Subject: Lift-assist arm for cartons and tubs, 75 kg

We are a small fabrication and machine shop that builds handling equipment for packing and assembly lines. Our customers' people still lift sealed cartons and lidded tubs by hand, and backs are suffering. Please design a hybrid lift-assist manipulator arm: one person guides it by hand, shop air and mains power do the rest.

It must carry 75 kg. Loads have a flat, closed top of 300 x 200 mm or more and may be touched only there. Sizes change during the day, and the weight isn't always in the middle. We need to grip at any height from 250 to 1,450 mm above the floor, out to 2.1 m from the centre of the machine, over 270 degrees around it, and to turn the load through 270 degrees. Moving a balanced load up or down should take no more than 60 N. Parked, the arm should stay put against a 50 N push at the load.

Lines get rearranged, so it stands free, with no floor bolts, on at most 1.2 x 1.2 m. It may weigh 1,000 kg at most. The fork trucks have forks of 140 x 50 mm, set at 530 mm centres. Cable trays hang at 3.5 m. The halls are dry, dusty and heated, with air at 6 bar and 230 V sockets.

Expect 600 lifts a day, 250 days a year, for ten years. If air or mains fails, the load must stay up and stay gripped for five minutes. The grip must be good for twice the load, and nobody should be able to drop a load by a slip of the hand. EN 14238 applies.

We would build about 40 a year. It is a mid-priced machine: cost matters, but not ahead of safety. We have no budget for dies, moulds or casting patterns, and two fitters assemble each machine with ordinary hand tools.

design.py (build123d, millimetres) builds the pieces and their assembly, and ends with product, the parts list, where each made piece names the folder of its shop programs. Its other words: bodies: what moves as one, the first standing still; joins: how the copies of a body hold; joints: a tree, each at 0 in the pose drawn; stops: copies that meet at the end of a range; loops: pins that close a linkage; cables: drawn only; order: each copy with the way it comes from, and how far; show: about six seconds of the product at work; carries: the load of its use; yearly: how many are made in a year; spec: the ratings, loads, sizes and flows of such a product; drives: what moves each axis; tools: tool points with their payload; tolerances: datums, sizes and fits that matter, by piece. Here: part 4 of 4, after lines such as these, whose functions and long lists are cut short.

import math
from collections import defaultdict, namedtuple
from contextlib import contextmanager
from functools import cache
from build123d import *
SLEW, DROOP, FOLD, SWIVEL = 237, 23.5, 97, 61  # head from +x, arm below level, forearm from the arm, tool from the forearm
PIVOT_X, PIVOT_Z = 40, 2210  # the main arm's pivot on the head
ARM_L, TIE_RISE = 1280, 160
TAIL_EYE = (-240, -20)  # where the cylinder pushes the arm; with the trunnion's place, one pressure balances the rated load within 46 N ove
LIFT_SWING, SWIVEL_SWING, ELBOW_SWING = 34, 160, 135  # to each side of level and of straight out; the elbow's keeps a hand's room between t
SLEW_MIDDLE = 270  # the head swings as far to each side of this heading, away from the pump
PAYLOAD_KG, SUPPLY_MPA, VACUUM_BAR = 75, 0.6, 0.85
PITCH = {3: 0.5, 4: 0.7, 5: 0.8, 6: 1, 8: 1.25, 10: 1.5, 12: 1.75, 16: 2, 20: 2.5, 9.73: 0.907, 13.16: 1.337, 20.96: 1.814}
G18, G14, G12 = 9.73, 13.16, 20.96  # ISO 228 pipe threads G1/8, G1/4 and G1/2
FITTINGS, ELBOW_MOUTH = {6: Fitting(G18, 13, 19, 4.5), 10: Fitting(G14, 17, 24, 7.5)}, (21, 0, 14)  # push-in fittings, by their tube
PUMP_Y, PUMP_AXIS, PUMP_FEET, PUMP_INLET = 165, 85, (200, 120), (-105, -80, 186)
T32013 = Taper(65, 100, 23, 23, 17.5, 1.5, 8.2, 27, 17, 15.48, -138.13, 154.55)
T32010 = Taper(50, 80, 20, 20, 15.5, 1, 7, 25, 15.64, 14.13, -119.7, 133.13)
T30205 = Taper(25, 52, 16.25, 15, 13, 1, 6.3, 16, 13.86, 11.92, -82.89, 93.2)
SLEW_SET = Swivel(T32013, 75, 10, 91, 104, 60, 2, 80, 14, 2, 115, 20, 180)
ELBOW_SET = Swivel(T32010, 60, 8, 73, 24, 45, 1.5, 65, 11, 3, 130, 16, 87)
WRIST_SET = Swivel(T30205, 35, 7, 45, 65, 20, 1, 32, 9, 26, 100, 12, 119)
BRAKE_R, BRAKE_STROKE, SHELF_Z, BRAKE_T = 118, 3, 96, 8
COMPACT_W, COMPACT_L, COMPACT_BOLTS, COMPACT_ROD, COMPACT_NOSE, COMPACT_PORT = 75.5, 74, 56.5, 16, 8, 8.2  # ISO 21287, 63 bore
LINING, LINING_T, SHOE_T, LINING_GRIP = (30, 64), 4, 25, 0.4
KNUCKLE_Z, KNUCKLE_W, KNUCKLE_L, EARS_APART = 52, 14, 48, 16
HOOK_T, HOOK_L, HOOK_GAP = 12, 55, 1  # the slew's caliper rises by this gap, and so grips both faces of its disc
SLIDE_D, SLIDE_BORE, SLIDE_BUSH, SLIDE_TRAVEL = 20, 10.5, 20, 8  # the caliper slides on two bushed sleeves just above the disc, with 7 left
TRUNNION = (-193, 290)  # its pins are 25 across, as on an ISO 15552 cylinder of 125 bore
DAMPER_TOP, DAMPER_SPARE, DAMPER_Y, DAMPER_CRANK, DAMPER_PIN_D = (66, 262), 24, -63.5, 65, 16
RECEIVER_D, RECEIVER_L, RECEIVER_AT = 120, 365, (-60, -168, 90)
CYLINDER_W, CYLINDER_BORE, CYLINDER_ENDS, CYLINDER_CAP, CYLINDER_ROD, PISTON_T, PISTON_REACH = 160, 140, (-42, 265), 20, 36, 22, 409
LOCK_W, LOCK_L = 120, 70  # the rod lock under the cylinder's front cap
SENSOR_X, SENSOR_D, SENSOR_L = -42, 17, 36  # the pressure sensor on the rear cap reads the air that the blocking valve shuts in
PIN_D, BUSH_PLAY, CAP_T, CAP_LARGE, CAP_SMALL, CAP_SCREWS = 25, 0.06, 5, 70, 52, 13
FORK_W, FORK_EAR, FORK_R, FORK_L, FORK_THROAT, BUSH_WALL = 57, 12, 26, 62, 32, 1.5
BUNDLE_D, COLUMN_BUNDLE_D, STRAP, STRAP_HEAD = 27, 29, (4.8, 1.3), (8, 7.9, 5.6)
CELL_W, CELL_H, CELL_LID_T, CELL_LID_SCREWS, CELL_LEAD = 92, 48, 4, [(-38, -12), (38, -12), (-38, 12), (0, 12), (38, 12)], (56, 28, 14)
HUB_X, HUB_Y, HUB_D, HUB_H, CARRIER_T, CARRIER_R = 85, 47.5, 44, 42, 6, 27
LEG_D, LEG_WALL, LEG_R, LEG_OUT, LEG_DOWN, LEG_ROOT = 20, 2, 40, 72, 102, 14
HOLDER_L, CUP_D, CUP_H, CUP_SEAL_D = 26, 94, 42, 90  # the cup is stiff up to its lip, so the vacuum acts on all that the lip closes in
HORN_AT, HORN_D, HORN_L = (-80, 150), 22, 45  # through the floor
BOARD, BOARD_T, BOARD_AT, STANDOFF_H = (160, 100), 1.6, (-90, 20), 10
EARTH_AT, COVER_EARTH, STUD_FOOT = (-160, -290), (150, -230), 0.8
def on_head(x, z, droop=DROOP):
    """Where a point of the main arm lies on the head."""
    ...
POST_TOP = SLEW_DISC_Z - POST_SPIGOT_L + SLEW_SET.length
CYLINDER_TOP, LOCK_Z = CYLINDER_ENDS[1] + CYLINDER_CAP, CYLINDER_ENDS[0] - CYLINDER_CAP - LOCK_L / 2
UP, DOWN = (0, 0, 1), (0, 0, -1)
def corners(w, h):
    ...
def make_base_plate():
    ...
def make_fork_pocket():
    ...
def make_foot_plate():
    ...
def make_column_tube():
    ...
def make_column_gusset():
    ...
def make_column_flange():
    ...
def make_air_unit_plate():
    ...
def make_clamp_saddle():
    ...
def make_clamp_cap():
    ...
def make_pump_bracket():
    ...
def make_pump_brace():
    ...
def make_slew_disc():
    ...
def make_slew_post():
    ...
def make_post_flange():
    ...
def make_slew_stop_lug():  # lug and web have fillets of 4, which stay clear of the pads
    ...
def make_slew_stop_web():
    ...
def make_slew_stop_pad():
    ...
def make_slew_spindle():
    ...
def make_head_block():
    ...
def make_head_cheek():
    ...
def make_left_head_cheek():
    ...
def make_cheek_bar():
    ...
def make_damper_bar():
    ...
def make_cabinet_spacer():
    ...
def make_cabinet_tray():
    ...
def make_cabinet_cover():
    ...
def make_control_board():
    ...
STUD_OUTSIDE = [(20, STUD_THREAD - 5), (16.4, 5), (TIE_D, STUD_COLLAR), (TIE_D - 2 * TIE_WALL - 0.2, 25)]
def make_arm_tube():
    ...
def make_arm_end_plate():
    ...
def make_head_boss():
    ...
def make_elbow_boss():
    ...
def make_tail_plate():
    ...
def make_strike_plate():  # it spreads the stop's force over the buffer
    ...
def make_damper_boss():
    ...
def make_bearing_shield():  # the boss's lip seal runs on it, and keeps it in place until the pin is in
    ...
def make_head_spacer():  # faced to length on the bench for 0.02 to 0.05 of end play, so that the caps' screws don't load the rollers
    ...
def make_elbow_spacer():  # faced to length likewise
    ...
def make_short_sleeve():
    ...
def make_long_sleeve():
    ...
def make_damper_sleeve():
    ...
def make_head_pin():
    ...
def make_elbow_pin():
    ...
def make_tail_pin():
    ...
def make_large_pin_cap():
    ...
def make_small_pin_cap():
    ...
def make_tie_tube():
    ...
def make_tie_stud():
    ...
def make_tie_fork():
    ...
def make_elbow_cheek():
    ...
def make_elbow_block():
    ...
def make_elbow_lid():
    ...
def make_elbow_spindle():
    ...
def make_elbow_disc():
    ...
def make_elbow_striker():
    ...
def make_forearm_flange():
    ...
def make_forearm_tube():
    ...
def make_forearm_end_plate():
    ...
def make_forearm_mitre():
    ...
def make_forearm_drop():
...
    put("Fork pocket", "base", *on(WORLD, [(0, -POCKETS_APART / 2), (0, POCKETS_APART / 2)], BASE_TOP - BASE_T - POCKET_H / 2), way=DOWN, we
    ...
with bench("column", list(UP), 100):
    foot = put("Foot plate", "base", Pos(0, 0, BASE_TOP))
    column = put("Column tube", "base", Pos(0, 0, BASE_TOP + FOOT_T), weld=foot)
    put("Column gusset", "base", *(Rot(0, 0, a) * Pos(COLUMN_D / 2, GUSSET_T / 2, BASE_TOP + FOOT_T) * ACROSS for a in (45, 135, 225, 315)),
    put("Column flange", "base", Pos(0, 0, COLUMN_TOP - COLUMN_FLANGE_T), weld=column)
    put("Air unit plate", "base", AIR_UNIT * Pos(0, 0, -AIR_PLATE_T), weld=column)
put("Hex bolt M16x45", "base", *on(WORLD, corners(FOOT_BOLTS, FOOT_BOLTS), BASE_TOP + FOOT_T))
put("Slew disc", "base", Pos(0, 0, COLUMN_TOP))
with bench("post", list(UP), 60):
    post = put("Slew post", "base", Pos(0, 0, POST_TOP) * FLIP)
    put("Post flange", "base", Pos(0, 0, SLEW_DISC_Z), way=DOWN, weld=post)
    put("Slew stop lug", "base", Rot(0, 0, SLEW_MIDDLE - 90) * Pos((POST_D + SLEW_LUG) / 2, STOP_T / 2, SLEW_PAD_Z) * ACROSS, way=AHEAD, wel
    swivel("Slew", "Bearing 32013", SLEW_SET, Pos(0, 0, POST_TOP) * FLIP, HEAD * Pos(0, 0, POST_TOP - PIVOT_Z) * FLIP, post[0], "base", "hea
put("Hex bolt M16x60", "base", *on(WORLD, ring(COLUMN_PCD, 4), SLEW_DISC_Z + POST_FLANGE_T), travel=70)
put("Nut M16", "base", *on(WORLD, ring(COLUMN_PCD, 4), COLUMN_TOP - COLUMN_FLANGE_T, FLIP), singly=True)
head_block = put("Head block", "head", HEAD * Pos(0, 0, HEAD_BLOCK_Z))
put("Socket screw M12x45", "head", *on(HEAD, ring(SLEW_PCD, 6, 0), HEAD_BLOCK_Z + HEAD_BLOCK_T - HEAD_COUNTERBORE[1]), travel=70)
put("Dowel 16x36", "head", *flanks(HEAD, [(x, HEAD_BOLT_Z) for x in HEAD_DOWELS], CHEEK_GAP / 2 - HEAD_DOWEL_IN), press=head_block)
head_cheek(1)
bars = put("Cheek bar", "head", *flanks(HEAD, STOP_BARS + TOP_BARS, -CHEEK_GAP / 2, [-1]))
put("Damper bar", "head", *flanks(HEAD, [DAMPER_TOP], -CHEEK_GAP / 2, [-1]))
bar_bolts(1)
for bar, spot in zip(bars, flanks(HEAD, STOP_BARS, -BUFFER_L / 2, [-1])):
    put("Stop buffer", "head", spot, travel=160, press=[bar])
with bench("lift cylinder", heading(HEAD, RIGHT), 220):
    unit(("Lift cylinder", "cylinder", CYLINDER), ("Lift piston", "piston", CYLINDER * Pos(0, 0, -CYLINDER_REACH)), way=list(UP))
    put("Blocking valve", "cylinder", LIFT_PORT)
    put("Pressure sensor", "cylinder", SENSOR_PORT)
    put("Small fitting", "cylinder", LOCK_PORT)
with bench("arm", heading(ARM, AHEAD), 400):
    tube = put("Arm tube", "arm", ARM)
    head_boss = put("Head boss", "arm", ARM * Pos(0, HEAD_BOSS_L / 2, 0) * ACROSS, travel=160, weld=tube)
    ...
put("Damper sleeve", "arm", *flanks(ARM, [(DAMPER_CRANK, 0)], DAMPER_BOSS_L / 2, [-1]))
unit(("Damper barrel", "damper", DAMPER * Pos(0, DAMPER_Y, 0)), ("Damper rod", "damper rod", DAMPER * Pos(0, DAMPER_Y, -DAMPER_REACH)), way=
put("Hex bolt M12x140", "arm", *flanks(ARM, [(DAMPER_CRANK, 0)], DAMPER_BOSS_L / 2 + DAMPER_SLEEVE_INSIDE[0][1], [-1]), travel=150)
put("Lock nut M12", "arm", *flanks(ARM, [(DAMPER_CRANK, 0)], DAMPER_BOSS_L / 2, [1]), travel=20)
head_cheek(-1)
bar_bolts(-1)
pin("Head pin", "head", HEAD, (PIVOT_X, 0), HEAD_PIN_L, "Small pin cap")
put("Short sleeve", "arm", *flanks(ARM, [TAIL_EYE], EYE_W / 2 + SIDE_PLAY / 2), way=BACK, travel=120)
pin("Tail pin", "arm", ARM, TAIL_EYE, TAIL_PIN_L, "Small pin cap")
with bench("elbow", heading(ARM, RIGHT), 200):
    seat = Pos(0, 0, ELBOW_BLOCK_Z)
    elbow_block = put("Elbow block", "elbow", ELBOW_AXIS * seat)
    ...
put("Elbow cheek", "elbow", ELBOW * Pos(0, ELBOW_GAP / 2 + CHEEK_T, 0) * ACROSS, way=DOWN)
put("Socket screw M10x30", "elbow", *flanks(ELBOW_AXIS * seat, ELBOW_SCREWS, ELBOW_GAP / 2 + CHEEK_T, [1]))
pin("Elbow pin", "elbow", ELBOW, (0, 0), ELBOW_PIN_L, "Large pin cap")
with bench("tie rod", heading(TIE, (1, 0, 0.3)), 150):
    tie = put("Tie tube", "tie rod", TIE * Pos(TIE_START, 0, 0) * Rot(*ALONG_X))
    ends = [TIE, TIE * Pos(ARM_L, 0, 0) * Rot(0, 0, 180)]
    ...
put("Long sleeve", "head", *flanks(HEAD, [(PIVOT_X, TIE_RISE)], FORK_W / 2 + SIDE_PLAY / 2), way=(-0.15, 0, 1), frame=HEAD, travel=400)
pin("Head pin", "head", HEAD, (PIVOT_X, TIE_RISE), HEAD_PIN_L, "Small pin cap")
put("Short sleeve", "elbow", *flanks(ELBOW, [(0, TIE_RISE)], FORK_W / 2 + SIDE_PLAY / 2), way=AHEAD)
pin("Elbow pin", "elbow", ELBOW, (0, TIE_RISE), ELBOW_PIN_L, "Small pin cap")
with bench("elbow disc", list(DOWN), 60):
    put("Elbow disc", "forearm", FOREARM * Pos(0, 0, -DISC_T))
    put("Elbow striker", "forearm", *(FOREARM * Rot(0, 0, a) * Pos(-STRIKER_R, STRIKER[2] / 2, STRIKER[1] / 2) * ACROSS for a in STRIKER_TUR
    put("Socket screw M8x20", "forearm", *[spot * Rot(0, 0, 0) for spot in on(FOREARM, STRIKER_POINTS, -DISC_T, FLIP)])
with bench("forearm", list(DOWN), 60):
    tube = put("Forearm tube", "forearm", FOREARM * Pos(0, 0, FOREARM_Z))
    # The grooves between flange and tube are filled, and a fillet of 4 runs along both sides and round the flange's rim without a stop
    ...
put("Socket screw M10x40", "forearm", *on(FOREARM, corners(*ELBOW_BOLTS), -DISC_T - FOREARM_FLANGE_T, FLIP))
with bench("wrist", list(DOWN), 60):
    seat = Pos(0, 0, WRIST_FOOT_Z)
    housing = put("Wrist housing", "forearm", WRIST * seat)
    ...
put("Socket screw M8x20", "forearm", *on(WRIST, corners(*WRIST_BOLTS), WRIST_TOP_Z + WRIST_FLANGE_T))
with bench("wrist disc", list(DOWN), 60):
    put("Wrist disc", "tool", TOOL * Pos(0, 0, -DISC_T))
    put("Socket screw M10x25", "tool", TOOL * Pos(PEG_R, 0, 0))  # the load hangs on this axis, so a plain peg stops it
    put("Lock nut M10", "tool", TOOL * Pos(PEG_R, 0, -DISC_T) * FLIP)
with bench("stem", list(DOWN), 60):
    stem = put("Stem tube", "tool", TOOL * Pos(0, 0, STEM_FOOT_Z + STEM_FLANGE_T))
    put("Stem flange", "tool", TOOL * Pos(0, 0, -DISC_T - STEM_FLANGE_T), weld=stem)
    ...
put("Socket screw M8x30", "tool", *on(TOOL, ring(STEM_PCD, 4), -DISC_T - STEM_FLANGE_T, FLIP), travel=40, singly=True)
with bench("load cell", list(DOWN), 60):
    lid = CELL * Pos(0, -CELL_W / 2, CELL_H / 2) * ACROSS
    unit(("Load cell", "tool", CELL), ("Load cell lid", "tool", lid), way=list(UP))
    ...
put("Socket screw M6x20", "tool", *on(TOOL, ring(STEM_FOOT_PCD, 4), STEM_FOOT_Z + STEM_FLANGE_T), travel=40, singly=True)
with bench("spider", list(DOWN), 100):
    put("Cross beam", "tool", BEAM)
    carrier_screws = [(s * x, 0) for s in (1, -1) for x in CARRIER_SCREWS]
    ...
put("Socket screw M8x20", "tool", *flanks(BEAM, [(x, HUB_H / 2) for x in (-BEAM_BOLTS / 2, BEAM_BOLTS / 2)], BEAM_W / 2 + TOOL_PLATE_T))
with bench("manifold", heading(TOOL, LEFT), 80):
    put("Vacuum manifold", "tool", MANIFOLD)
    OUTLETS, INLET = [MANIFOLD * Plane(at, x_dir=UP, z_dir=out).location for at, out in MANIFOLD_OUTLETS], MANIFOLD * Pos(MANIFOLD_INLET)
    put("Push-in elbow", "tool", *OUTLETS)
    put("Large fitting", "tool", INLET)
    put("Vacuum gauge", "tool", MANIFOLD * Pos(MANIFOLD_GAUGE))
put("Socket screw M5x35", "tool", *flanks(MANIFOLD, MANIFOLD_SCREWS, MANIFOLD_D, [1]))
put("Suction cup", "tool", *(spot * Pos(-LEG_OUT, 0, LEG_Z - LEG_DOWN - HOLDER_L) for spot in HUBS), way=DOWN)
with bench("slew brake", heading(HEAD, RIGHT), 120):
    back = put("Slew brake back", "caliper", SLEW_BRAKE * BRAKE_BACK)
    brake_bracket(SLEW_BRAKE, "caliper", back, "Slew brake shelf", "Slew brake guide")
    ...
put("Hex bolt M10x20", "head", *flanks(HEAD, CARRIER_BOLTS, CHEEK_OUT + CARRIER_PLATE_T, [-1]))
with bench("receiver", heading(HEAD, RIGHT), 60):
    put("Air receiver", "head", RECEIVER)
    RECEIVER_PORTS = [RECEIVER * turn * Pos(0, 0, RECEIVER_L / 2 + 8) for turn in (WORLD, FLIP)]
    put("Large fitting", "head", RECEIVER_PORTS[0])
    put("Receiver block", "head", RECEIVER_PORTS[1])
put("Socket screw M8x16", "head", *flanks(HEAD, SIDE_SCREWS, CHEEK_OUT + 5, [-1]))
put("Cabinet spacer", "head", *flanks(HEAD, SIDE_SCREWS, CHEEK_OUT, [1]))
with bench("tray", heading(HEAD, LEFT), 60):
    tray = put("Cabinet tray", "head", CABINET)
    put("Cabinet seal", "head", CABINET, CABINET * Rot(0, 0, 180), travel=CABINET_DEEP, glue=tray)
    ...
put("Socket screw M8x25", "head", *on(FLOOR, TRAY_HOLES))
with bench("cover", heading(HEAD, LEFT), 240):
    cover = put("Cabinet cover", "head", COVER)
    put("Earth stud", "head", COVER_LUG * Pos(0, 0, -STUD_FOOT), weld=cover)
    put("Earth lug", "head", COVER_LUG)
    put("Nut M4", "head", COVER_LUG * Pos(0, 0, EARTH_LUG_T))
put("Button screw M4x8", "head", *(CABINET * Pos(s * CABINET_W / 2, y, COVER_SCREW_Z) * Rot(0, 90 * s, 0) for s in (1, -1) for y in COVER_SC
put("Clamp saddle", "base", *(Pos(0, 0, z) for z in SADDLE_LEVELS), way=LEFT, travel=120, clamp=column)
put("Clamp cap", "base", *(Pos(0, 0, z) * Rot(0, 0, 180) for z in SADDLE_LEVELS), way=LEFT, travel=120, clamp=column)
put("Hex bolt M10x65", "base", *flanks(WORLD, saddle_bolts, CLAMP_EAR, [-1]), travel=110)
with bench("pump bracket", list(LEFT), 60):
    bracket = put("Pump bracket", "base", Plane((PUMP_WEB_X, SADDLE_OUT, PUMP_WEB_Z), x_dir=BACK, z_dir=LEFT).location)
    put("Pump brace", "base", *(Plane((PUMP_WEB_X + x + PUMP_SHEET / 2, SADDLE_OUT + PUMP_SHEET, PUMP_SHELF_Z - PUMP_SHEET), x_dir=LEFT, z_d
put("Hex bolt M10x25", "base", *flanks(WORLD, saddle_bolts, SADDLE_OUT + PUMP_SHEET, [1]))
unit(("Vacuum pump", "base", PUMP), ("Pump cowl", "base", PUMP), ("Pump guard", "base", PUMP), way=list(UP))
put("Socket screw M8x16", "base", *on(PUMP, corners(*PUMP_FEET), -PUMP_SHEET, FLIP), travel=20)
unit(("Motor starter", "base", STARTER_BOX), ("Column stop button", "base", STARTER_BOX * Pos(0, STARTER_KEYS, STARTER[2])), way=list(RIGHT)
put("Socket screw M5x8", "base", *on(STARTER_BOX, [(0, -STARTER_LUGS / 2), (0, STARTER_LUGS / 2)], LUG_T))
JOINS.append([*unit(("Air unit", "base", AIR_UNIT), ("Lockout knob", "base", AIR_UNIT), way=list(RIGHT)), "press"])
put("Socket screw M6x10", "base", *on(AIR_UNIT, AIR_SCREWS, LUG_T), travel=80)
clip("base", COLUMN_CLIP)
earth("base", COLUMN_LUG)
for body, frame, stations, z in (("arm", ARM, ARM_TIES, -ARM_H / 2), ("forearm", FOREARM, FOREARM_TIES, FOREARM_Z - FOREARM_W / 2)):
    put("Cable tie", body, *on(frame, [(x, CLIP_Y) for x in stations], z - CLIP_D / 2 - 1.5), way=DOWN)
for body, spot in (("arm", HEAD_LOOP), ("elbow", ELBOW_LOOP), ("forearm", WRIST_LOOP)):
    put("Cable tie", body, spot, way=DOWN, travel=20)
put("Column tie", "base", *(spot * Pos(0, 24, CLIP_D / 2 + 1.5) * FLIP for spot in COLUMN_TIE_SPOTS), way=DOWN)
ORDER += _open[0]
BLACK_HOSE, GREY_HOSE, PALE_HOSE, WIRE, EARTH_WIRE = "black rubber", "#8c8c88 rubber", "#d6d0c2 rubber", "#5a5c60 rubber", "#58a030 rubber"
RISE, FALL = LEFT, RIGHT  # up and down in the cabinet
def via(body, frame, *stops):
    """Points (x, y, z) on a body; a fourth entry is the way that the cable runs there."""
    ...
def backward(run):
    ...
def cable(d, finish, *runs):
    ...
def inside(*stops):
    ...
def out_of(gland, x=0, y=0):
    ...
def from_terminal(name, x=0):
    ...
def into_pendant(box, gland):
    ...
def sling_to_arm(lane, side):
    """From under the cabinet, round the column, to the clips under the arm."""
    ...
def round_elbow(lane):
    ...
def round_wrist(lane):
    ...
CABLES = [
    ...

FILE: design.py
    cable(8, BLACK_HOSE, from_terminal("J5"), inside((-100, -55, 90, FALL), (-35, -200, 100)), out_of(0, 3), sling_to_arm("buttons", 0), round_elbow("buttons"), round_wrist("buttons"),
          via("tool", TOOL, (42, 62, -290), (92, 84, -356)), into_pendant(0, 1)),
    cable(5, BLACK_HOSE, inside((148, -225, 112, UP), (110, -200, 180, BACK), (0, -190, 180, BACK), (-42, -235, 115)), out_of(0, -3.5, 2.7), sling_to_arm("stop", -6), round_elbow("stop"), round_wrist("stop"),
          via("tool", TOOL, (42, 50, -290), (105, 74, -362)), into_pendant(0, 2)),
    cable(5, BLACK_HOSE, from_terminal("J5", -12), inside((-115, -55, 90, FALL), (-45, -203, 95)), out_of(0, -3.5, -2.7), sling_to_arm("cell", 7), round_elbow("cell"), round_wrist("cell"),
          via("tool", TOOL, (24, 42, -280), (26, 34, -360)), via("tool", CELL, (74, 24, 125), (82, 28, 42, DOWN), (*CELL_LEAD, BACK))),
    cable(6, BLACK_HOSE, backward(into_pendant(0, 0)), via("tool", TOOL, (136, 0, -350, RIGHT)), into_pendant(1, 1)),
]

GREEN, WHITE, RED, ZINC, BLACK = "#0c7c36 paint", "#ece6dc paint", "#b3121c paint", "zinc steel", "black plastic"
S235, S355, ALLOY, STAINLESS, ALUMINIUM = "mild steel S235", "structural steel S355", "alloy steel 42CrMo4", "stainless steel 304", "aluminium 6061-T6"  # the 42CrMo4 bar comes quenched and tempered
MADE = {
    (S235, WHITE): ["Base plate", "Fork pocket", "Foot plate", "Column gusset", "Column flange", "Air unit plate", "Clamp saddle", "Clamp cap", "Pump bracket", "Pump brace"],
    (S355, WHITE): ["Column tube"],
    (S355, GREEN): ["Slew post", "Post flange", "Slew stop lug", "Slew stop web", "Head block", "Head cheek", "Left head cheek", "Arm tube", "Head boss", "Elbow boss", "Tail plate", "Strike plate", "Damper boss", "Tie tube", "Tie stud", "Elbow cheek", "Elbow block", "Forearm flange",
                    "Forearm tube", "Forearm mitre", "Forearm drop", "Wrist flange", "Wrist housing", "Elbow brake back", "Wrist brake back", "Brake guide", "Elbow brake guide", "Elbow stop blade", "Slew brake guide"],
    (S235, GREEN): ["Arm end plate", "Forearm end plate", "Brake shelf", "Elbow brake pad", "Wrist gusset", "Wrist web", "Slew brake back", "Slew brake hook",
                    "Slew brake shelf", "Caliper carrier", "Caliper block", "Cabinet tray"],
    ("steel DC01", GREEN): ["Cabinet cover"],
    (ALLOY, GREEN): ["Slew spindle", "Elbow spindle", "Wrist spindle"],
    (ALLOY, "blackened steel"): ["Head pin", "Elbow pin", "Tail pin"],
    (ALLOY, ZINC): ["Cheek bar"],
    (S355, ZINC): ["Damper bar", "Cabinet spacer", "Bearing shield", "Short sleeve", "Long sleeve", "Damper sleeve", "Tie fork", "Head spacer", "Elbow spacer", "Caliper sleeve", "Elbow striker"],
    (S235, ZINC): ["Large pin cap", "Small pin cap", "Elbow lid", "Brake shoe", "Brake ear", "Hub carrier"],
    (STAINLESS, "stainless steel"): ["Slew disc", "Elbow disc", "Wrist disc", "Cup holder"],
    (S235, RED): ["Stem flange", "Stem tube", "Stem foot", "Handle pad", "Handle arm", "Handle yoke", "Handle bow", "Tool top plate", "Tool hanger", "Hub washer", "Cup leg"],
    (S355, RED): ["Handle rail", "Leg hub"],
    (ALUMINIUM, "aluminium"): ["Cross beam", "Vacuum manifold"],
    ("TPU", "black rubber"): ["Slew stop pad", "Elbow stop pad"],
    ("FR4", "green"): ["Control board"],
}
STANDARDS = {"Hex bolt": "ISO4017", "Socket screw": "ISO4762", "Button screw": "ISO7380", "Countersunk screw": "ISO10642", "Nut": "ISO4032", "Thin nut": "ISO4035", "Lock nut": "ISO7040", "Dowel": "ISO2338"}


def thread(male, d, start, end, pitch=None):
    return {"male": male, "d": d, "pitch": pitch or PITCH[d], "from": list(start), "to": list(end)}


def bought(name, material, finish, grams, *threads):
    return {"bought": name, "material": material, "finish": finish, "grams": grams, **({"threads": list(threads)} if threads else {})}


PIECES = {name: {"folder": name.lower().replace(" ", "_"), "material": material, "finish": finish} for (material, finish), names in MADE.items() for name in names}
PIECES |= {name: {"bought": f"{STANDARDS[kind]} {size}", **({"finish": ZINC} if kind.endswith("screw") else {})} for name in PLACES for kind, _, size in [name.rpartition(" ")] if kind in STANDARDS}
PIECES["Tie stud"]["threads"] = [thread(True, 20, (0, 0, 0), (0, 0, STUD_OUTSIDE[0][1]))]
PIECES["Tie fork"]["threads"] = [thread(False, 20, (FORK_L, 0, FORK_W / 2), (FORK_THROAT, 0, FORK_W / 2))]
for size, b, grams in (("32013", T32013, (210, 420)), ("32010", T32010, (120, 250)), ("30205", T30205, (50, 100))):
    for part, g in zip(("outer", "inner"), grams):
        PIECES[f"Bearing {size} {part} ring"] = bought(f"taper roller bearing {size}, {b.bore} x {b.od} x {b.width}", "bearing steel 100Cr6", "ground steel", g)
for name, s, grams in (("Slew", SLEW_SET, (45, 230)), ("Elbow", ELBOW_SET, (25, 140)), ("Wrist", WRIST_SET, (12, 30))):
    PIECES[name + " seal"] = bought(f"radial shaft seal {s.land} x {s.bearing.od} x {s.seal}, NBR", "rubber NBR", "black rubber", grams[0])
    PIECES[name + " lock nut"] = bought(f"self-locking bearing nut M{s.thread} x {s.pitch}", "steel", "blackened steel", grams[1], thread(False, s.thread, (0, 0, 0), (0, 0, s.nut_t), s.pitch))
PIECES["Arm seal"] = PIECES["Wrist seal"]
LIFT = "tie-rod air cylinder 140 x 285, built to order: low friction, 9236 N at 6 bar, port G1/2, gauge port G1/8, centre trunnion 25, rod eye, and a spring-applied, air-released rod lock of 10 kN"
DAMPER_UNIT = "hydraulic speed damper 18 x 90 with eyes"
STARTER_UNIT = "enclosed motor starter 230 V, 1.6 to 2.5 A, with main switch, short-circuit trip, earth terminals, cable glands, and a latching mushroom button with two contacts of its own"
COMPACT, PUMP_UNIT = "compact air cylinder 63 x 25, spring return, inside thread M10, 1760 N at 6 bar", "rotary vane vacuum pump 230 V 250 W, 8 m3/h, with inlet filter, liquid trap and thermal cut-out"
AIR, STATION = "lock-out valve and filter-regulator G3/8, 10 bar", "pendant control station, three buttons, the red mushroom head latches and opens two contacts, with cable glands, 24 V"
CUP_N = int(VACUUM_BAR / 10 * math.pi / 4 * CUP_SEAL_D ** 2)
LOAD_CELL = "block load cell 2 kN, moment compensated, with overload catch and amplifier, 24 V, 0.5 to 4.5 V"
PIECES |= {
    "Lift cylinder": bought(LIFT, "aluminium", "aluminium", 13500, thread(False, G12, (0, 0, CYLINDER_TOP), (0, 0, CYLINDER_TOP - 14)), thread(False, G18, (LOCK_W / 2, 0, LOCK_Z), (LOCK_W / 2 - 9, 0, LOCK_Z)),
                            thread(False, G18, (SENSOR_X, 0, CYLINDER_TOP), (SENSOR_X, 0, CYLINDER_TOP - 9))),
    "Lift piston": bought(LIFT, "steel", "chrome", 4400),
    "Blocking valve": bought("pilot-operated blocking valve G1/2, shuts without air, with bleed screw", "brass", "nickel", 220, thread(True, G12, (0, 0, 0), (0, 0, -10))),
    "Pressure sensor": bought("pressure sensor 0 to 10 bar, G1/8, 24 V, 0.5 to 4.5 V, with its lead", "stainless steel", "stainless steel", 35, thread(True, G18, (0, 0, 0), (0, 0, -7))),
    "Receiver block": bought("receiver fitting G1/4 with 10 mm push-in inlet, safety valve 8 bar, pressure gauge and lockable drain and dump cock", "brass", "nickel", 320, thread(True, G14, (0, 0, 0), (0, 0, -7))),
    "Vacuum gauge": bought("vacuum gauge 40 mm, -1 to 0 bar, with red and green fields, G1/8", "brass", "nickel", 60, thread(True, G18, (0, 0, 0), (0, 0, -7))),
    "Tilt sensor": bought("tilt sensor, 45 degrees each way, 24 V, 0.5 to 4.5 V, with its lead", "aluminium", "black paint", 40),
    "Grease nipple": bought("grease nipple M6, DIN 71412 A", "steel", ZINC, 3, thread(True, 6, (0, 0, 0), (0, 0, -5.5))),
    "Damper barrel": bought(DAMPER_UNIT, "aluminium", "aluminium", 300),
    "Damper rod": bought(DAMPER_UNIT, "steel", "chrome", 140),
    "Air receiver": bought("air receiver 3.5 l, 11 bar, two ports G1/4", "steel", GREEN, 3400, *(thread(False, G14, (0, 0, s * (RECEIVER_L / 2 + 8)), (0, 0, s * (RECEIVER_L / 2 - 3))) for s in (1, -1))),
    "Brake cylinder": bought(COMPACT, "aluminium", "aluminium", 807, *(thread(False, 8, (x, y, a), (x, y, b)) for x, y in COMPACT_HOLES for a, b in ((0, 16), (COMPACT_L, COMPACT_L - 16))),
                             thread(False, G18, (0, COMPACT_W / 2, COMPACT_L - COMPACT_PORT), (0, COMPACT_W / 2 - 9, COMPACT_L - COMPACT_PORT))),
    "Brake piston rod": bought(COMPACT, "stainless steel", "stainless steel", 98, thread(False, 10, (0, 0, -COMPACT_NOSE), (0, 0, 16 - COMPACT_NOSE))),
    "Rod end": bought("rod end M10, male, bore 10", "steel", ZINC, 70, thread(True, 10, (0, 0, KNUCKLE_L), (0, 0, KNUCKLE_L - 29))),
    "Brake lining": bought(f"moulded friction lining 64 x 30 x 4, coefficient {LINING_GRIP}", "bakelite", "dark grey plastic", 15),
    "Trunnion bush": bought("wrapped bush 25 x 28 x 12, PTFE lined", "bronze", "bronze", 12),
    "Fork bush": bought("wrapped bush 25 x 28 x 12, PTFE lined", "bronze", "bronze", 12),
    "Caliper bush": bought("wrapped bush 20 x 23 x 20, PTFE lined", "bronze", "bronze", 16),
    "Stop buffer": bought("polyurethane spring 40 x 25 x 110, 90 Shore A", "TPU", "black rubber", 100),
    "Push-in elbow": bought("push-in elbow G1/8, 6 mm", "brass", "nickel", 16, thread(True, G18, (0, 0, 0), (0, 0, -7))),
    "Small fitting": bought("push-in fitting G1/8, 6 mm", "brass", "nickel", 15, thread(True, G18, (0, 0, 0), (0, 0, -7))),
    "Large fitting": bought("push-in fitting G1/4, 10 mm", "brass", "nickel", 25, thread(True, G14, (0, 0, 0), (0, 0, -7))),
    "Suction cup": bought(f"bell suction cup {CUP_D} mm with a stiff back, sealing on {CUP_SEAL_D} mm, {CUP_N} N at -{VACUUM_BAR} bar, NBR, G1/4 male", "rubber NBR", "#38383c rubber", 115, thread(True, G14, (0, 0, 0), (0, 0, 9))),
    "Hose clip": bought("P-clip 32 mm", "PA6", BLACK, 4),
    **dict.fromkeys(("Cable tie", "Column tie"), bought("black nylon tie for hose bundles, 4.8 wide, 200 long", "PA6", BLACK, 1)),
    "Vacuum pump": bought(PUMP_UNIT, "aluminium", "#45484c paint", 11000, *(thread(False, 8, (x, y, 0), (x, y, 15)) for x, y in corners(*PUMP_FEET))),
    "Pump cowl": bought(PUMP_UNIT, "PP", "#e8b810 plastic", 250),
    "Pump guard": bought(PUMP_UNIT, "PP", "#e0b040 plastic", 250),
    "Motor starter": bought(STARTER_UNIT, "PC-ABS V0", "#e6e2d8 plastic", 650),
    "Column stop button": bought(STARTER_UNIT, "ABS", "#c82020 plastic", 8),
    "Air unit": bought(AIR, "aluminium", "#cfcdc8 paint", 900),
    "Lockout knob": bought(AIR, "ABS", "#d02030 plastic", 30),
    "Pendant": bought(STATION, "ABS", BLACK, 300),
    "Left pendant": bought(STATION, "ABS", BLACK, 280),
    "Black button": bought(STATION, "ABS", BLACK, 3),
    "Green button": bought(STATION, "ABS", "#22b040 plastic", 3),
    "Blue button": bought(STATION, "ABS", "#2878b0 plastic", 3),
    "Red button": bought(STATION, "ABS", "#c82020 plastic", 3),
    "Stop button": bought(STATION, "ABS", "#c82020 plastic", 8),
    "Power supply": bought("enclosed power supply 230 V to 24 V, 50 W", "aluminium", "aluminium", 230),
    "Battery buffer": bought("uninterruptible 24 V supply, 2 A, with a built-in battery of 0.8 Ah, a ten-minute cut-off and a contact that opens without mains or charge", "ABS", "light grey plastic", 950),
    "Circuit breaker": bought("two-pole circuit breaker 230 V 2 A with mains and earth terminals", "PA6 V0", "light grey plastic", 220),
    "Valve manifold": bought("manifold with five 3/2 solenoid valves with manual override, two normally closed and three normally open, 24 V 1 W each", "aluminium", "aluminium", 740),
    "Pilot regulator": bought("electronic pilot regulator 0 to 9 bar, 24 V 3 W, 0 to 5 V input", "aluminium", "light grey plastic", 350),
    "Main regulator": bought("air-piloted high-relief precision regulator G3/8", "aluminium", "aluminium", 700),
    "Check valve": bought("check valve block G1/4 with a pressure switch on each side; the outlet's opens two contacts under 5 bar", "aluminium", "aluminium", 190),
    "Vacuum valve": bought("3/2 vacuum valve G3/8 with two coils and a detent, 24 V 4 W, with check valve and vacuum sensor 0.5 to 4.5 V", "aluminium", "aluminium", 420),
    "Vacuum reservoir": bought("vacuum reservoir 4 l with foot bracket", "aluminium", "aluminium", 1300),
    "Safety relay": bought("two-channel emergency stop relay 24 V 2 W with monitored manual reset, contacts 6 A", "PA6 V0", "#e8c020 plastic", 190),
    "Alarm module": bought("power-failure alarm module 24 V with its own battery; it sounds when its holding signal drops", "ABS", "light grey plastic", 110),
    "Horn": bought("panel horn with flashing lamp, 22 mm, 24 V 0.5 W, 90 dB", "PC", "#c82020 plastic", 25, thread(True, HORN_D, (0, 0, 0), (0, 0, -14), 1.5)),
    "Cabinet seal": bought("self-adhesive edge seal with a hollow bulb, 9 x 8, 810 long", "rubber EPDM", "black rubber", 45),
    "Load cell": bought(LOAD_CELL, "aluminium", "black paint", 950, *(thread(False, b.d, b.at, Vector(b.at) + Vector(b.along) * b.depth) for b in CELL_BORES)),
    "Load cell lid": bought(LOAD_CELL, "aluminium", "black paint", 25),
    **{f"Cable gland M{d}": bought(f"cable gland M{d} x 1.5, with an insert to suit its cables", "PA6", BLACK, d // 2, thread(True, d, (0, 0, 0), (0, 0, -9), 1.5)) for d in (20, 25)},
    **{f"Gland nut M{d}": bought(f"gland lock nut M{d} x 1.5", "PA6", BLACK, 3, thread(False, d, (0, 0, 0), (0, 0, 5), 1.5)) for d in (20, HORN_D, 25)},
    "Grommet": bought("open grommet for a 36 mm hole in 4 mm sheet", "rubber EPDM", "black rubber", 6),
    "Earth lug": bought("earth ring lug M4 with toothed lock washer", "brass", "nickel", 2),
    "Earth stud": bought("weld stud M4 x 8, copper plated", "mild steel", "copper", 1, thread(True, 4, (0, 0, STUD_FOOT), (0, 0, STUD_FOOT + 8))),
    "Standoff": bought("hexagon standoff M3 x 10, male and female", "brass", "nickel", 2, thread(True, 3, (0, 0, 0), (0, 0, -5)), thread(False, 3, (0, 0, STANDOFF_H), (0, 0, STANDOFF_H - 6))),
}


def joint(name, kind, parent, child, frame, axis, **more):
    return {"name": name, "type": kind, "on": parent, "moves": child, "at": point(frame, 0, 0, 0), "axis": heading(frame, axis), **more}


def loop(a, b, frame):
    return {"between": [a, b], "at": point(frame, 0, 0, 0), "axis": heading(frame, RIGHT)}


def lever(droop):
    """The lift cylinder's lever about the main pivot."""
    pin = Vector(on_head(*TAIL_EYE, droop))
    return (pin - Vector(PIVOT_X, 0)).cross((pin - Vector(TRUNNION)).normalized()).length


LIFT_RANGE = [DROOP - LIFT_SWING, DROOP + LIFT_SWING]
SLEW_RANGE, ELBOW_RANGE, WRIST_RANGE = ([-swing - pose, swing - pose] for swing, pose in ((SWIVEL_SWING, SLEW - SLEW_MIDDLE), (ELBOW_SWING, FOLD), (SWIVEL_SWING, SWIVEL)))
BRAKES = [("elbow", "elbow", ELBOW_BRAKE, "Elbow disc-1", 1), ("wrist", "forearm", WRIST_BRAKE, "Wrist disc-1", 2), ("slew", "caliper", SLEW_BRAKE, "Slew disc-1", 3)]
LIFT_NM = int(SUPPLY_MPA * math.pi / 4 * CYLINDER_BORE ** 2 * lever(0) / 1000)  # arm level, where the load asks most; toward the ends lever and load fall together
BRAKE_N = 1760  # one lining holds 83 N m at elbow and wrist; the slew's two hold 166 N m, which is 65 N at full reach

CUP_POINT = point(BEAM, -LEG_OUT, 0, LEG_Z - CARRIER_T - LEG_DOWN - HOLDER_L - CUP_H)

if __name__ == "__main__":
    assembly = Compound(children=[
        *[at * make_base_plate() for at in PLACES["Base plate"]],  # Base plate
        *[at * make_fork_pocket() for at in PLACES["Fork pocket"]],  # Fork pocket
        *[at * make_hex_bolt(20, 140) for at in PLACES["Hex bolt M20x140"]],  # Hex bolt M20x140
        *[at * make_nut(20) for at in PLACES["Nut M20"]],  # Nut M20
        *[at * make_foot_plate() for at in PLACES["Foot plate"]],  # Foot plate
        *[at * make_column_tube() for at in PLACES["Column tube"]],  # Column tube
        *[at * make_column_gusset() for at in PLACES["Column gusset"]],  # Column gusset
        *[at * make_column_flange() for at in PLACES["Column flange"]],  # Column flange
        *[at * make_air_unit_plate() for at in PLACES["Air unit plate"]],  # Air unit plate
        *[at * make_hex_bolt(16, 45) for at in PLACES["Hex bolt M16x45"]],  # Hex bolt M16x45
        *[at * make_slew_disc() for at in PLACES["Slew disc"]],  # Slew disc
        *[at * make_slew_post() for at in PLACES["Slew post"]],  # Slew post
        *[at * make_post_flange() for at in PLACES["Post flange"]],  # Post flange
        *[at * make_slew_stop_lug() for at in PLACES["Slew stop lug"]],  # Slew stop lug
        *[at * make_outer_ring(T32013) for at in PLACES["Bearing 32013 outer ring"]],  # Bearing 32013 outer ring
        *[at * make_inner_ring(T32013) for at in PLACES["Bearing 32013 inner ring"]],  # Bearing 32013 inner ring
        *[at * make_lip_seal(SLEW_SET) for at in PLACES["Slew seal"]],  # Slew seal
        *[at * make_slew_spindle() for at in PLACES["Slew spindle"]],  # Slew spindle
        *[at * make_bearing_nut(SLEW_SET) for at in PLACES["Slew lock nut"]],  # Slew lock nut
        *[at * make_hex_bolt(16, 60) for at in PLACES["Hex bolt M16x60"]],  # Hex bolt M16x60
        *[at * make_nut(16) for at in PLACES["Nut M16"]],  # Nut M16
        *[at * make_head_block() for at in PLACES["Head block"]],  # Head block
        *[at * make_socket_screw(12, 45) for at in PLACES["Socket screw M12x45"]],  # Socket screw M12x45
        *[at * make_dowel(16, 36) for at in PLACES["Dowel 16x36"]],  # Dowel 16x36
        *[at * make_head_cheek() for at in PLACES["Head cheek"]],  # Head cheek
        *[at * make_left_head_cheek() for at in PLACES["Left head cheek"]],  # Left head cheek
        *[at * make_slew_stop_web() for at in PLACES["Slew stop web"]],  # Slew stop web
        *[at * make_slew_stop_pad() for at in PLACES["Slew stop pad"]],  # Slew stop pad
        *[at * make_bush(PIN_D) for at in PLACES["Trunnion bush"]],  # Trunnion bush
        *[at * make_hex_bolt(12, 30) for at in PLACES["Hex bolt M12x30"]],  # Hex bolt M12x30
        *[at * make_cheek_bar() for at in PLACES["Cheek bar"]],  # Cheek bar
        *[at * make_damper_bar() for at in PLACES["Damper bar"]],  # Damper bar
        *[at * make_hex_bolt(8, 25) for at in PLACES["Hex bolt M8x25"]],  # Hex bolt M8x25
        *[at * make_stop_buffer() for at in PLACES["Stop buffer"]],  # Stop buffer
        *[at * make_lift_cylinder() for at in PLACES["Lift cylinder"]],  # Lift cylinder
        *[at * make_lift_piston() for at in PLACES["Lift piston"]],  # Lift piston
        *[at * make_blocking_valve() for at in PLACES["Blocking valve"]],  # Blocking valve
        *[at * make_pressure_sensor() for at in PLACES["Pressure sensor"]],  # Pressure sensor
        *[at * make_arm_tube() for at in PLACES["Arm tube"]],  # Arm tube
        *[at * make_head_boss() for at in PLACES["Head boss"]],  # Head boss
        *[at * make_elbow_boss() for at in PLACES["Elbow boss"]],  # Elbow boss
        *[at * make_tail_plate() for at in PLACES["Tail plate"]],  # Tail plate
        *[at * make_strike_plate() for at in PLACES["Strike plate"]],  # Strike plate
        *[at * make_damper_boss() for at in PLACES["Damper boss"]],  # Damper boss
        *[at * make_arm_end_plate() for at in PLACES["Arm end plate"]],  # Arm end plate
        *[at * make_outer_ring(T30205) for at in PLACES["Bearing 30205 outer ring"]],  # Bearing 30205 outer ring
        *[at * make_inner_ring(T30205) for at in PLACES["Bearing 30205 inner ring"]],  # Bearing 30205 inner ring
        *[at * make_bearing_shield() for at in PLACES["Bearing shield"]],  # Bearing shield
        *[at * make_head_spacer() for at in PLACES["Head spacer"]],  # Head spacer
        *[at * make_elbow_spacer() for at in PLACES["Elbow spacer"]],  # Elbow spacer
        *[at * make_lip_seal(WRIST_SET) for at in PLACES["Arm seal"]],  # Arm seal
        *[at * make_tilt_sensor() for at in PLACES["Tilt sensor"]],  # Tilt sensor
        *[at * make_socket_screw(4, 20) for at in PLACES["Socket screw M4x20"]],  # Socket screw M4x20
        *[at * make_hose_clip() for at in PLACES["Hose clip"]],  # Hose clip
        *[at * make_button_screw(4, 8) for at in PLACES["Button screw M4x8"]],  # Button screw M4x8
        *[at * make_damper_sleeve() for at in PLACES["Damper sleeve"]],  # Damper sleeve
        *[at * make_damper_barrel() for at in PLACES["Damper barrel"]],  # Damper barrel
        *[at * make_damper_rod() for at in PLACES["Damper rod"]],  # Damper rod
        *[at * make_hex_bolt(12, 140) for at in PLACES["Hex bolt M12x140"]],  # Hex bolt M12x140
        *[at * make_lock_nut(12) for at in PLACES["Lock nut M12"]],  # Lock nut M12
        *[at * make_head_pin() for at in PLACES["Head pin"]],  # Head pin
        *[at * make_small_pin_cap() for at in PLACES["Small pin cap"]],  # Small pin cap
        *[at * make_countersunk_screw(5, 16) for at in PLACES["Countersunk screw M5x16"]],  # Countersunk screw M5x16
        *[at * make_short_sleeve() for at in PLACES["Short sleeve"]],  # Short sleeve
        *[at * make_tail_pin() for at in PLACES["Tail pin"]],  # Tail pin
        *[at * make_elbow_block() for at in PLACES["Elbow block"]],  # Elbow block
        *[at * make_outer_ring(T32010) for at in PLACES["Bearing 32010 outer ring"]],  # Bearing 32010 outer ring
        *[at * make_inner_ring(T32010) for at in PLACES["Bearing 32010 inner ring"]],  # Bearing 32010 inner ring
        *[at * make_lip_seal(ELBOW_SET) for at in PLACES["Elbow seal"]],  # Elbow seal
        *[at * make_elbow_spindle() for at in PLACES["Elbow spindle"]],  # Elbow spindle
        *[at * make_bearing_nut(ELBOW_SET) for at in PLACES["Elbow lock nut"]],  # Elbow lock nut
        *[at * make_elbow_lid() for at in PLACES["Elbow lid"]],  # Elbow lid
        *[at * make_dowel(10, 30) for at in PLACES["Dowel 10x30"]],  # Dowel 10x30
        *[at * make_elbow_cheek() for at in PLACES["Elbow cheek"]],  # Elbow cheek
        *[at * make_socket_screw(10, 30) for at in PLACES["Socket screw M10x30"]],  # Socket screw M10x30
        *[at * make_elbow_brake_pad() for at in PLACES["Elbow brake pad"]],  # Elbow brake pad
        *[at * make_elbow_brake_back() for at in PLACES["Elbow brake back"]],  # Elbow brake back
        *[at * make_elbow_stop_blade() for at in PLACES["Elbow stop blade"]],  # Elbow stop blade
        *[at * make_elbow_brake_guide() for at in PLACES["Elbow brake guide"]],  # Elbow brake guide
        *[at * make_elbow_stop_pad() for at in PLACES["Elbow stop pad"]],  # Elbow stop pad
        *[at * make_brake_shelf() for at in PLACES["Brake shelf"]],  # Brake shelf
        *[at * make_brake_guide() for at in PLACES["Brake guide"]],  # Brake guide
        *[at * make_socket_screw(8, 35) for at in PLACES["Socket screw M8x35"]],  # Socket screw M8x35
        *[at * make_brake_cylinder() for at in PLACES["Brake cylinder"]],  # Brake cylinder
        *[at * make_brake_piston_rod() for at in PLACES["Brake piston rod"]],  # Brake piston rod
        *[at * make_fitting(6, True) for at in PLACES["Push-in elbow"]],  # Push-in elbow
        *[at * make_socket_screw(8, 20) for at in PLACES["Socket screw M8x20"]],  # Socket screw M8x20
        *[at * make_rod_end() for at in PLACES["Rod end"]],  # Rod end
        *[at * make_nut(10, True) for at in PLACES["Thin nut M10"]],  # Thin nut M10
        *[at * make_brake_shoe() for at in PLACES["Brake shoe"]],  # Brake shoe
        *[at * make_brake_ear() for at in PLACES["Brake ear"]],  # Brake ear
        *[at * make_brake_lining() for at in PLACES["Brake lining"]],  # Brake lining
        *[at * make_hex_bolt(10, 45) for at in PLACES["Hex bolt M10x45"]],  # Hex bolt M10x45
        *[at * make_lock_nut(10) for at in PLACES["Lock nut M10"]],  # Lock nut M10
        *[at * make_elbow_pin() for at in PLACES["Elbow pin"]],  # Elbow pin
        *[at * make_large_pin_cap() for at in PLACES["Large pin cap"]],  # Large pin cap
        *[at * make_tie_tube() for at in PLACES["Tie tube"]],  # Tie tube
        *[at * make_tie_stud() for at in PLACES["Tie stud"]],  # Tie stud
        *[at * make_nut(20, True) for at in PLACES["Thin nut M20"]],  # Thin nut M20
        *[at * make_tie_fork() for at in PLACES["Tie fork"]],  # Tie fork
        *[at * make_bush(PIN_D) for at in PLACES["Fork bush"]],  # Fork bush
        *[at * make_long_sleeve() for at in PLACES["Long sleeve"]],  # Long sleeve
        *[at * make_elbow_disc() for at in PLACES["Elbow disc"]],  # Elbow disc
        *[at * make_elbow_striker() for at in PLACES["Elbow striker"]],  # Elbow striker
        *[at * make_socket_screw(10, 25) for at in PLACES["Socket screw M10x25"]],  # Socket screw M10x25
        *[at * make_forearm_tube() for at in PLACES["Forearm tube"]],  # Forearm tube
        *[at * make_forearm_flange() for at in PLACES["Forearm flange"]],  # Forearm flange
        *[at * make_forearm_end_plate() for at in PLACES["Forearm end plate"]],  # Forearm end plate
        *[at * make_forearm_mitre() for at in PLACES["Forearm mitre"]],  # Forearm mitre
        *[at * make_forearm_drop() for at in PLACES["Forearm drop"]],  # Forearm drop
        *[at * make_wrist_flange() for at in PLACES["Wrist flange"]],  # Wrist flange
        *[at * make_socket_screw(10, 40) for at in PLACES["Socket screw M10x40"]],  # Socket screw M10x40
        *[at * make_wrist_housing() for at in PLACES["Wrist housing"]],  # Wrist housing
        *[at * make_wrist_web() for at in PLACES["Wrist web"]],  # Wrist web
        *[at * make_wrist_gusset() for at in PLACES["Wrist gusset"]],  # Wrist gusset
        *[at * make_wrist_brake_back() for at in PLACES["Wrist brake back"]],  # Wrist brake back
        *[at * make_lip_seal(WRIST_SET) for at in PLACES["Wrist seal"]],  # Wrist seal
        *[at * make_wrist_spindle() for at in PLACES["Wrist spindle"]],  # Wrist spindle
        *[at * make_bearing_nut(WRIST_SET) for at in PLACES["Wrist lock nut"]],  # Wrist lock nut
        *[at * make_grease_nipple() for at in PLACES["Grease nipple"]],  # Grease nipple
        *[at * make_wrist_disc() for at in PLACES["Wrist disc"]],  # Wrist disc
        *[at * make_stem_tube() for at in PLACES["Stem tube"]],  # Stem tube
        *[at * make_stem_flange() for at in PLACES["Stem flange"]],  # Stem flange
        *[at * make_stem_foot() for at in PLACES["Stem foot"]],  # Stem foot
        *[at * make_handle_pad() for at in PLACES["Handle pad"]],  # Handle pad
        *[at * make_handle_arm() for at in PLACES["Handle arm"]],  # Handle arm
        *[at * make_handle_yoke() for at in PLACES["Handle yoke"]],  # Handle yoke
        *[at * make_handle_rail() for at in PLACES["Handle rail"]],  # Handle rail
        *[at * make_handle_bow() for at in PLACES["Handle bow"]],  # Handle bow
        *[at * make_socket_screw(6, 20) for at in PLACES["Socket screw M6x20"]],  # Socket screw M6x20
        *[at * make_pendant(1) for at in PLACES["Pendant"]],  # Pendant
        *[at * make_button(36, 14) for at in PLACES["Stop button"]],  # Stop button
        *[at * make_button() for at in PLACES["Blue button"]],  # Blue button
        *[at * make_button(30, 10) for at in PLACES["Green button"]],  # Green button
        *[at * make_socket_screw(5, 8) for at in PLACES["Socket screw M5x8"]],  # Socket screw M5x8
        *[at * make_button() for at in PLACES["Red button"]],  # Red button
        *[at * make_pendant(-1) for at in PLACES["Left pendant"]],  # Left pendant
        *[at * make_button() for at in PLACES["Black button"]],  # Black button
        *[at * make_socket_screw(8, 30) for at in PLACES["Socket screw M8x30"]],  # Socket screw M8x30
        *[at * make_load_cell() for at in PLACES["Load cell"]],  # Load cell
        *[at * make_load_cell_lid() for at in PLACES["Load cell lid"]],  # Load cell lid
        *[at * make_socket_screw(5, 10) for at in PLACES["Socket screw M5x10"]],  # Socket screw M5x10
        *[at * make_tool_top_plate() for at in PLACES["Tool top plate"]],  # Tool top plate
        *[at * make_tool_hanger() for at in PLACES["Tool hanger"]],  # Tool hanger
        *[at * make_cross_beam() for at in PLACES["Cross beam"]],  # Cross beam
        *[at * make_hub_carrier() for at in PLACES["Hub carrier"]],  # Hub carrier
        *[at * make_socket_screw(6, 16) for at in PLACES["Socket screw M6x16"]],  # Socket screw M6x16
        *[at * make_leg_hub() for at in PLACES["Leg hub"]],  # Leg hub
        *[at * make_cup_leg() for at in PLACES["Cup leg"]],  # Cup leg
        *[at * make_cup_holder() for at in PLACES["Cup holder"]],  # Cup holder
        *[at * make_hub_washer() for at in PLACES["Hub washer"]],  # Hub washer
        *[at * make_fitting(6) for at in PLACES["Small fitting"]],  # Small fitting
        *[at * make_vacuum_manifold() for at in PLACES["Vacuum manifold"]],  # Vacuum manifold
        *[at * make_fitting(10) for at in PLACES["Large fitting"]],  # Large fitting
        *[at * make_vacuum_gauge() for at in PLACES["Vacuum gauge"]],  # Vacuum gauge
        *[at * make_socket_screw(5, 35) for at in PLACES["Socket screw M5x35"]],  # Socket screw M5x35
        *[at * make_suction_cup() for at in PLACES["Suction cup"]],  # Suction cup
        *[at * make_slew_brake_back() for at in PLACES["Slew brake back"]],  # Slew brake back
        *[at * make_slew_brake_hook() for at in PLACES["Slew brake hook"]],  # Slew brake hook
        *[at * make_slew_brake_shelf() for at in PLACES["Slew brake shelf"]],  # Slew brake shelf
        *[at * make_slew_brake_guide() for at in PLACES["Slew brake guide"]],  # Slew brake guide
        *[at * make_caliper_carrier() for at in PLACES["Caliper carrier"]],  # Caliper carrier
        *[at * make_caliper_block() for at in PLACES["Caliper block"]],  # Caliper block
        *[at * make_bush(SLIDE_D, SLIDE_BUSH) for at in PLACES["Caliper bush"]],  # Caliper bush
        *[at * make_caliper_sleeve() for at in PLACES["Caliper sleeve"]],  # Caliper sleeve
        *[at * make_socket_screw(10, 90) for at in PLACES["Socket screw M10x90"]],  # Socket screw M10x90
        *[at * make_hex_bolt(10, 20) for at in PLACES["Hex bolt M10x20"]],  # Hex bolt M10x20
        *[at * make_air_receiver() for at in PLACES["Air receiver"]],  # Air receiver
        *[at * make_receiver_block() for at in PLACES["Receiver block"]],  # Receiver block
        *[at * make_socket_screw(8, 16) for at in PLACES["Socket screw M8x16"]],  # Socket screw M8x16
        *[at * make_cabinet_spacer() for at in PLACES["Cabinet spacer"]],  # Cabinet spacer
        *[at * make_cabinet_tray() for at in PLACES["Cabinet tray"]],  # Cabinet tray
        *[at * make_cabinet_seal() for at in PLACES["Cabinet seal"]],  # Cabinet seal
        *[at * make_horn() for at in PLACES["Horn"]],  # Horn
        *[at * make_gland_nut(HORN_D) for at in PLACES["Gland nut M22"]],  # Gland nut M22
        *[at * make_gland(20) for at in PLACES["Cable gland M20"]],  # Cable gland M20
        *[at * make_gland_nut(20) for at in PLACES["Gland nut M20"]],  # Gland nut M20
        *[at * make_gland(25) for at in PLACES["Cable gland M25"]],  # Cable gland M25
        *[at * make_gland_nut(25) for at in PLACES["Gland nut M25"]],  # Gland nut M25
        *[at * make_grommet() for at in PLACES["Grommet"]],  # Grommet
        *[at * make_control("Power supply") for at in PLACES["Power supply"]],  # Power supply
        *[at * make_control("Battery buffer") for at in PLACES["Battery buffer"]],  # Battery buffer
        *[at * make_control("Circuit breaker") for at in PLACES["Circuit breaker"]],  # Circuit breaker
        *[at * make_control("Valve manifold") for at in PLACES["Valve manifold"]],  # Valve manifold
        *[at * make_control("Pilot regulator") for at in PLACES["Pilot regulator"]],  # Pilot regulator
        *[at * make_control("Main regulator") for at in PLACES["Main regulator"]],  # Main regulator
        *[at * make_control("Check valve") for at in PLACES["Check valve"]],  # Check valve
        *[at * make_control("Vacuum valve") for at in PLACES["Vacuum valve"]],  # Vacuum valve
        *[at * make_control("Vacuum reservoir") for at in PLACES["Vacuum reservoir"]],  # Vacuum reservoir
        *[at * make_control("Safety relay") for at in PLACES["Safety relay"]],  # Safety relay
        *[at * make_control("Alarm module") for at in PLACES["Alarm module"]],  # Alarm module
        *[at * make_socket_screw(4, 8) for at in PLACES["Socket screw M4x8"]],  # Socket screw M4x8
        *[at * make_earth_lug() for at in PLACES["Earth lug"]],  # Earth lug
        *[at * make_standoff() for at in PLACES["Standoff"]],  # Standoff
        *[at * make_control_board() for at in PLACES["Control board"]],  # Control board
        *[at * make_socket_screw(3, 6) for at in PLACES["Socket screw M3x6"]],  # Socket screw M3x6
        *[at * make_socket_screw(8, 25) for at in PLACES["Socket screw M8x25"]],  # Socket screw M8x25
        *[at * make_cabinet_cover() for at in PLACES["Cabinet cover"]],  # Cabinet cover
        *[at * make_earth_stud() for at in PLACES["Earth stud"]],  # Earth stud
        *[at * make_nut(4) for at in PLACES["Nut M4"]],  # Nut M4
        *[at * make_clamp_saddle() for at in PLACES["Clamp saddle"]],  # Clamp saddle
        *[at * make_clamp_cap() for at in PLACES["Clamp cap"]],  # Clamp cap
        *[at * make_hex_bolt(10, 65) for at in PLACES["Hex bolt M10x65"]],  # Hex bolt M10x65
        *[at * make_pump_bracket() for at in PLACES["Pump bracket"]],  # Pump bracket
        *[at * make_pump_brace() for at in PLACES["Pump brace"]],  # Pump brace
        *[at * make_hex_bolt(10, 25) for at in PLACES["Hex bolt M10x25"]],  # Hex bolt M10x25
        *[at * make_vacuum_pump() for at in PLACES["Vacuum pump"]],  # Vacuum pump
        *[at * make_pump_cowl() for at in PLACES["Pump cowl"]],  # Pump cowl
        *[at * make_pump_guard() for at in PLACES["Pump guard"]],  # Pump guard
        *[at * make_motor_starter() for at in PLACES["Motor starter"]],  # Motor starter
        *[at * make_button(30, 14) for at in PLACES["Column stop button"]],  # Column stop button
        *[at * make_air_unit() for at in PLACES["Air unit"]],  # Air unit
        *[at * make_lockout_knob() for at in PLACES["Lockout knob"]],  # Lockout knob
        *[at * make_socket_screw(6, 10) for at in PLACES["Socket screw M6x10"]],  # Socket screw M6x10
        *[at * make_cable_tie(BUNDLE_D) for at in PLACES["Cable tie"]],  # Cable tie
        *[at * make_cable_tie(COLUMN_BUNDLE_D) for at in PLACES["Column tie"]],  # Column tie
    ])

product = {
    "name": "Hybrid lift-assist manipulator, 75 kg",
    "yearly": 40,
    "pieces": PIECES,
    "bodies": dict(BODIES),
    "joins": JOINS,
    # A block and its two cheeks are a matched set. Before painting they are screwed together on the bench, with two mandrels through the pin bores,
    # and each dowel hole is opened from its pilot and reamed H7 through cheek and block at once. The cheeks go back on the sides that are marked on them.
    "tolerances": {"together": [["Head block", "Head cheek"], ["Head block", "Left head cheek"], ["Elbow block", "Elbow cheek"]]},

    "joints": [
        joint("slew", "hinge", "base", "head", HEAD * Pos(0, 0, POST_TOP - PIVOT_Z), UP, range=SLEW_RANGE),
        joint("lift", "hinge", "head", "arm", ARM, RIGHT, range=LIFT_RANGE),
        joint("elbow pin", "hinge", "arm", "elbow", ELBOW, RIGHT),  # the pins, the trunnion and the two strokes follow the lift, through the loops
        joint("tie pin", "hinge", "head", "tie rod", TIE, RIGHT),
        joint("elbow", "hinge", "elbow", "forearm", ELBOW_AXIS, UP, range=ELBOW_RANGE),
        joint("swivel", "hinge", "forearm", "tool", WRIST, UP, range=WRIST_RANGE),
        joint("trunnion", "hinge", "head", "cylinder", CYLINDER, RIGHT),
        joint("stroke", "slide", "cylinder", "piston", CYLINDER, DOWN),
        joint("damper pin", "hinge", "head", "damper", DAMPER * Pos(0, DAMPER_Y, 0), RIGHT),
        joint("damper stroke", "slide", "damper", "damper rod", DAMPER * Pos(0, DAMPER_Y, -190), DOWN),
        joint("caliper float", "slide", "head", "caliper", SLEW_BRAKE * Pos(*SLIDES[0], SLIDE_Z + SLIDE_L / 2), UP, range=[0, HOOK_GAP], holds_by="load"),  # the brake's air lifts it, and it falls back on its block
        *(joint(name + " brake", "slide", body, name + " shoe", frame * Pos(0, 0, SHELF_Z), DOWN, range=[0, BRAKE_STROKE]) for name, body, frame, _, _ in BRAKES),
    ],
    "loops": [loop("tie rod", "elbow", ELBOW * Pos(0, 0, TIE_RISE)), loop("piston", "arm", ARM * Pos(TAIL_EYE[0], 0, TAIL_EYE[1])), loop("damper rod", "arm", ARM * Pos(DAMPER_CRANK, DAMPER_Y, 0))],
    "stops": [
        *({"joint": "lift", "at": at, "between": [f"Strike plate-{k}", f"Stop buffer-{k}"]} for k, at in enumerate(LIFT_RANGE, 1)),
        *({"joint": "slew", "at": at, "between": [f"Slew stop pad-{k}", "Slew stop lug-1"]} for k, at in zip((2, 1), SLEW_RANGE)),
        *({"joint": "elbow", "at": at, "between": [f"Elbow striker-{k}", f"Elbow stop pad-{k}"]} for k, at in enumerate(ELBOW_RANGE, 1)),
        {"joint": "caliper float", "at": 0, "between": ["Slew brake shelf-1", "Caliper block-1"]},
        {"joint": "caliper float", "at": HOOK_GAP, "between": ["Brake lining-4", "Slew disc-1"]},
        *({"joint": "swivel", "at": at, "between": ["Socket screw M10x25-1", "Wrist brake back-1"]} for at in WRIST_RANGE),
        *({"joint": name + " brake", "at": BRAKE_STROKE, "between": [f"Brake lining-{k}", disc]} for name, _, _, disc, k in BRAKES),
    ],
    # The swivels are turned by hand; the controller works the lift and the three brakes.
    # The lift's brake is the cylinder's rod lock: its springs clamp the rod whenever air or power is off. The rated load asks 8.1 kN of it, and a lost load 3.9 kN.
    "drives": [
        {"joint": "lift", "by": ["Lift cylinder-1", "Lift piston-1"], "rated": LIFT_NM, "peak": LIFT_NM, "speed": 20, "brake": True},
        *({"joint": b[0] + " brake", "by": [f"Brake cylinder-{k}", f"Brake piston rod-{k}"], "rated": BRAKE_N, "peak": BRAKE_N, "speed": 50} for k, b in enumerate(BRAKES, 1)),
    ],
    # The four cups hold 2160 N at full vacuum, 2.9 times the payload. On a load that leaks, the controller lifts no more than half of what the measured vacuum holds with the weight 20 off crosswise: 54 kg at -0.6 bar.
    # For wide or lopsided loads the legs are swung outward, which spreads the cups to 270 x 195.
    "tools": [{"on": "Cross beam-1", "at": CUP_POINT, "payload_kg": PAYLOAD_KG}],
    "carries": [{"on": [f"Suction cup-{k}" for k in range(1, 5)], "newtons": round(9.81 * PAYLOAD_KG)}],
    # Supply rails:
    #   Air, 0.6 MPa from the shop: air unit, check valve, receiver; then valve manifold, pilot regulator and main regulator. The receiver keeps the brakes on when the shop's air fails, and nothing behind it traps air but the blocking valve.
    #     To lock out: set the load down, shut the air unit's valve, and open and lock the cock under the receiver until its gauge reads zero; manifold, brakes and rod lock empty with it, so no valve can open the lock. Then open the blocking valve's bleed screw.
    #   230 V, 2.5 A from the mains cord: motor starter, which feeds the pump (2 A) and the cabinet's breaker and power supply (0.5 A). Column, tray and cover each have an earth lead.
    #   24 V, 2 A from the power supply through the battery buffer: control board J1; 0.75 A are used. 5 V, 40 mA from the board's regulator: its controller and the valves' transistors.
    #     Without mains the buffer's contact (J4) opens: the horn sounds, and the controller allows only braking, lowering and release, on the battery and the receiver's air. The rated load is down in ten seconds.
    # Loads and inputs:
    #   Lift cylinder: main regulator through the blocking valve, commanded by the pilot regulator on board J4 (0.13 A), where the supply's pressure switch returns too.
    #   Tilt sensor and the cylinder's pressure sensor (0.02 A each): board J7, through the head. By the tilt the controller trims the pressure, and shuts the rod lock when the arm runs away or the load cell loses its load.
    #     The four sensors give 0.5 to 4.5 V into pull-down resistors; a reading outside that is a broken or shorted lead, which locks the arm and sounds the horn.
    #   Blocking valve and rod lock (a normally closed valve each) and the three brake cylinders (the normally open ones): the manifold on board J2 (0.04 A each), by the 6 mm hoses.
    #     The blocking valve opens first. The lock opens only when the cylinder's own pressure is within 0.1 bar of what weight and tilt ask, which is 30 N at the handle.
    #   Cups: vacuum valve on board J3 (0.17 A a coil), by the 10 mm hose; it stays as it is without current. Its grip coil and its vacuum sensor are fed past the stop circuit.
    #     Release takes both hands and a load that is set down: the vent coil's plus runs through the left release button and a second contact of the right lowering button, and the controller closes its minus only when the load cell is unloaded.
    #     The controller reads that minus back, and lifts nothing if a lead or the transistor has shorted it.
    #     If the pump stops, check valve, reservoir and hoses (4.6 l) still hold 2.2 times the rated load, if centred, after five minutes at a leak of 0.2 l/min; a carton that leaks 5 l/min hangs 31 s, or 24 s with the weight 20 off crosswise, and is set down when the horn sounds.
    #   Horn: alarm module on board J3 (0.03 A). It sounds from its own battery when vacuum, air or power fails. The vacuum gauge stands on the tool, facing the operator.
    #   Buttons and load cell (0.02 A): board J5, by the arm cable.
    #   Stop buttons, on the handle and on the column's starter, and the receiver's pressure switch: two contacts each, in series in the two channels of the safety relay (0.08 A), by cables of their own.
    #     The relay, on board J6, cuts the 24 V of the valves: rod lock, blocking valve and brakes close, and the vacuum stays.
    #     The controller sees this and clears its outputs. Unlatching a button starts nothing: the relay is reset by the second contact of the brake button, and the arm is freed by a further press.
    "cables": CABLES,
    "order": ORDER,
    "show": [
        {"move": {"lift": -8}, "seconds": 0.8},
        {"move": {"lift": 35, "elbow": -50}, "seconds": 1.6},
        {"move": {"slew": 70, "elbow": -110, "swivel": -120}, "seconds": 1.8},
        {"move": {"lift": 5}, "seconds": 1},
        {"move": {"slew": 0, "lift": 0, "elbow": 0, "swivel": 0}, "seconds": 1.8},
    ],
    # The flows carry vacuum, and their bar is below the room's air
    "spec": {"grams": 800000, "volts": 230, "watts": 420, "flows": [
        {"of": "air", "bar": VACUUM_BAR, "in": point(OUTLETS[0], 18, 0, ELBOW_MOUTH[2]), "out": point(INLET, 0, 0, FITTINGS[10].high - 4), "bore": 4},
        {"of": "air", "bar": VACUUM_BAR, "in": point(HUBS[0], -LEG_OUT, 0, LEG_Z - LEG_DOWN - HOLDER_L - 3), "out": point(HUB_PORTS[0], 0, 0, FITTINGS[6].high - 4), "bore": 4},
    ]},
}
